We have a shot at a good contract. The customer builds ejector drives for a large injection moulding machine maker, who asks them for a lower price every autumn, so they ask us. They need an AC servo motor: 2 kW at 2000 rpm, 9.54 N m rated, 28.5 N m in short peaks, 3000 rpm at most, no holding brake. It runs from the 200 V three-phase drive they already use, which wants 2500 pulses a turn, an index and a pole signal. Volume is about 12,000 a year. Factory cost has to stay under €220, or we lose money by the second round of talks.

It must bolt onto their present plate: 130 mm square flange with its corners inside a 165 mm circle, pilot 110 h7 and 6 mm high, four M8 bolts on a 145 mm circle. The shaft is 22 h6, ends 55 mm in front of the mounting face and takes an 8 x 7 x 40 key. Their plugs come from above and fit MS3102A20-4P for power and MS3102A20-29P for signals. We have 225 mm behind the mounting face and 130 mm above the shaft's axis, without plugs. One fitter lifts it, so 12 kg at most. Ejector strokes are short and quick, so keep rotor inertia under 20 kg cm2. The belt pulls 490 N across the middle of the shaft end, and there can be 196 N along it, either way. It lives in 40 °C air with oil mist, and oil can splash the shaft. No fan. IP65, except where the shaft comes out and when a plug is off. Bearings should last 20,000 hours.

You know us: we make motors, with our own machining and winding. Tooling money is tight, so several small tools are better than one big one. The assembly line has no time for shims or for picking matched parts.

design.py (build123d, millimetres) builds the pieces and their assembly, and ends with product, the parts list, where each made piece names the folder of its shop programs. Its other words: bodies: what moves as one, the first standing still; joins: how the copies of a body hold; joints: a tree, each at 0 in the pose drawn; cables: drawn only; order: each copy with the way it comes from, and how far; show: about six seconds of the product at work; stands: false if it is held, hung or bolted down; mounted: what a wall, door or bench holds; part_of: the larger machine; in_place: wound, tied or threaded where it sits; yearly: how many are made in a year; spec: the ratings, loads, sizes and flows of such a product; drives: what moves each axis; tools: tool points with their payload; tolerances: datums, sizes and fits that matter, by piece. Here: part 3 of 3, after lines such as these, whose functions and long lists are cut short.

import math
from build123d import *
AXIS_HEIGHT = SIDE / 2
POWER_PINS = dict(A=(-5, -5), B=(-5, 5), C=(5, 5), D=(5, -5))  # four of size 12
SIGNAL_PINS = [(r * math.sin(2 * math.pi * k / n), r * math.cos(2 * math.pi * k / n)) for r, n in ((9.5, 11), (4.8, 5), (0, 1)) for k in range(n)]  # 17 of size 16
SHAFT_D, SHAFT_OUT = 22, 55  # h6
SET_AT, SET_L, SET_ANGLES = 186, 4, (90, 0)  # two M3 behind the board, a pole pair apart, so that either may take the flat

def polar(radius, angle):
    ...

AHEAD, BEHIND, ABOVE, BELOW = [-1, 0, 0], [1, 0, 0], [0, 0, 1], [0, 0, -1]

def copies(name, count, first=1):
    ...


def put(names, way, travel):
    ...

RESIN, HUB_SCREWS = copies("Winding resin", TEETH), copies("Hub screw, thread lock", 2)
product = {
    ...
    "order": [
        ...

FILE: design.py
        {"group": "cap", "steps": [
            put("Encoder cap-1", BEHIND, 20), put("Receptacle gasket-2", ABOVE, 10),
            put(["Encoder receptacle-1", "Signal insert-1", *copies("Signal pin", len(SIGNAL_PINS))], ABOVE, 20), put(copies("Receptacle screw, thread lock", 4, 5), ABOVE, 35)]},
        put("Frame-1", ABOVE, 30), put("@stator", BEHIND, 130),  # into the hot frame, on a mandrel whose blade in a slot's mouth clocks it within a degree
        put("@rotor", AHEAD, 195), put("@bracket", BEHIND, 60),
        put(copies("Flange screw, thread lock", 4), AHEAD, 25), put(copies("Bracket washer", 4), BEHIND, 10), put(copies("Bracket screw", 4), BEHIND, 25), put("Oil seal-1", AHEAD, 65),
        put("Lead bush-1", ABOVE, 15), put("Serrated washer-1", ABOVE, 15), put("Earth terminal-1", ABOVE, 15), put("Earth washer-1", ABOVE, 15), put("Earth screw-1", ABOVE, 20),
        put("Pedestal gasket-1", ABOVE, 15), put("Pedestal-1", ABOVE, 20), put(copies("Pedestal screw, thread lock", 4), ABOVE, 40),
        put("Receptacle gasket-1", ABOVE, 10), put(["Power receptacle-1", "Power insert-1", *copies("Power pin", len(POWER_PINS))], ABOVE, 20), put(copies("Receptacle screw, thread lock", 4), ABOVE, 35),
        put("@encoder", BEHIND, 35), put(copies("Tab washer", 2), BEHIND, 35), put(copies("Tab screw, thread lock", 2, 5), BEHIND, 40),
        *[put(name, [0, *polar(1, angle)], 10) for name, angle in zip(HUB_SCREWS, SET_ANGLES)],  # the first onto the flat; then, with the rotor locked by current, the angle is trimmed at the tabs
        put("Cap gasket-1", BEHIND, 40), put("Harness plug-1", BELOW, 8), put("@cap", BEHIND, 50), put(copies("Cap washer", 4), BEHIND, 45), put(copies("Cap screw, thread lock", 4), BEHIND, 55),  # the plug hangs on the cap's harness
        put("Nameplate-1", ABOVE, 10), put("Key-1", ABOVE, 15),
    ],
    "show": [{"move": {"shaft": 90}, "seconds": 0.6}, {"move": {"shaft": 180}, "seconds": 0.6}, {"move": {"shaft": 0}, "seconds": 0.8},
             {"move": {"shaft": 1080}, "seconds": 2.2, "steady": True}, {"move": {"shaft": 0}, "seconds": 1.8}],
    "spec": {
        "grams": 10600, "size": [256, 130, 181], "volts": 200, "watts": 2000, "rpm": 3000,
        "ip": 65,  # but for the shaft's passage and receptacles without their plugs
        "ambient": 80,  # the air round the board, under the cap; the motor is rated for 40 outside
        "mates": [["Front flange-1", "PCD 145"]],
        "loads": [{"on": "Shaft-1", "newtons": 490, "way": [0, 0, -1], "at": [-SHAFT_OUT / 2, 0, AXIS_HEIGHT]},
                  {"on": "Shaft-1", "newtons": 196, "way": [1, 0, 0], "at": [-SHAFT_OUT, 0, AXIS_HEIGHT]},
                  {"joint": "shaft", "newton_metres": 28.5}],
    },
}
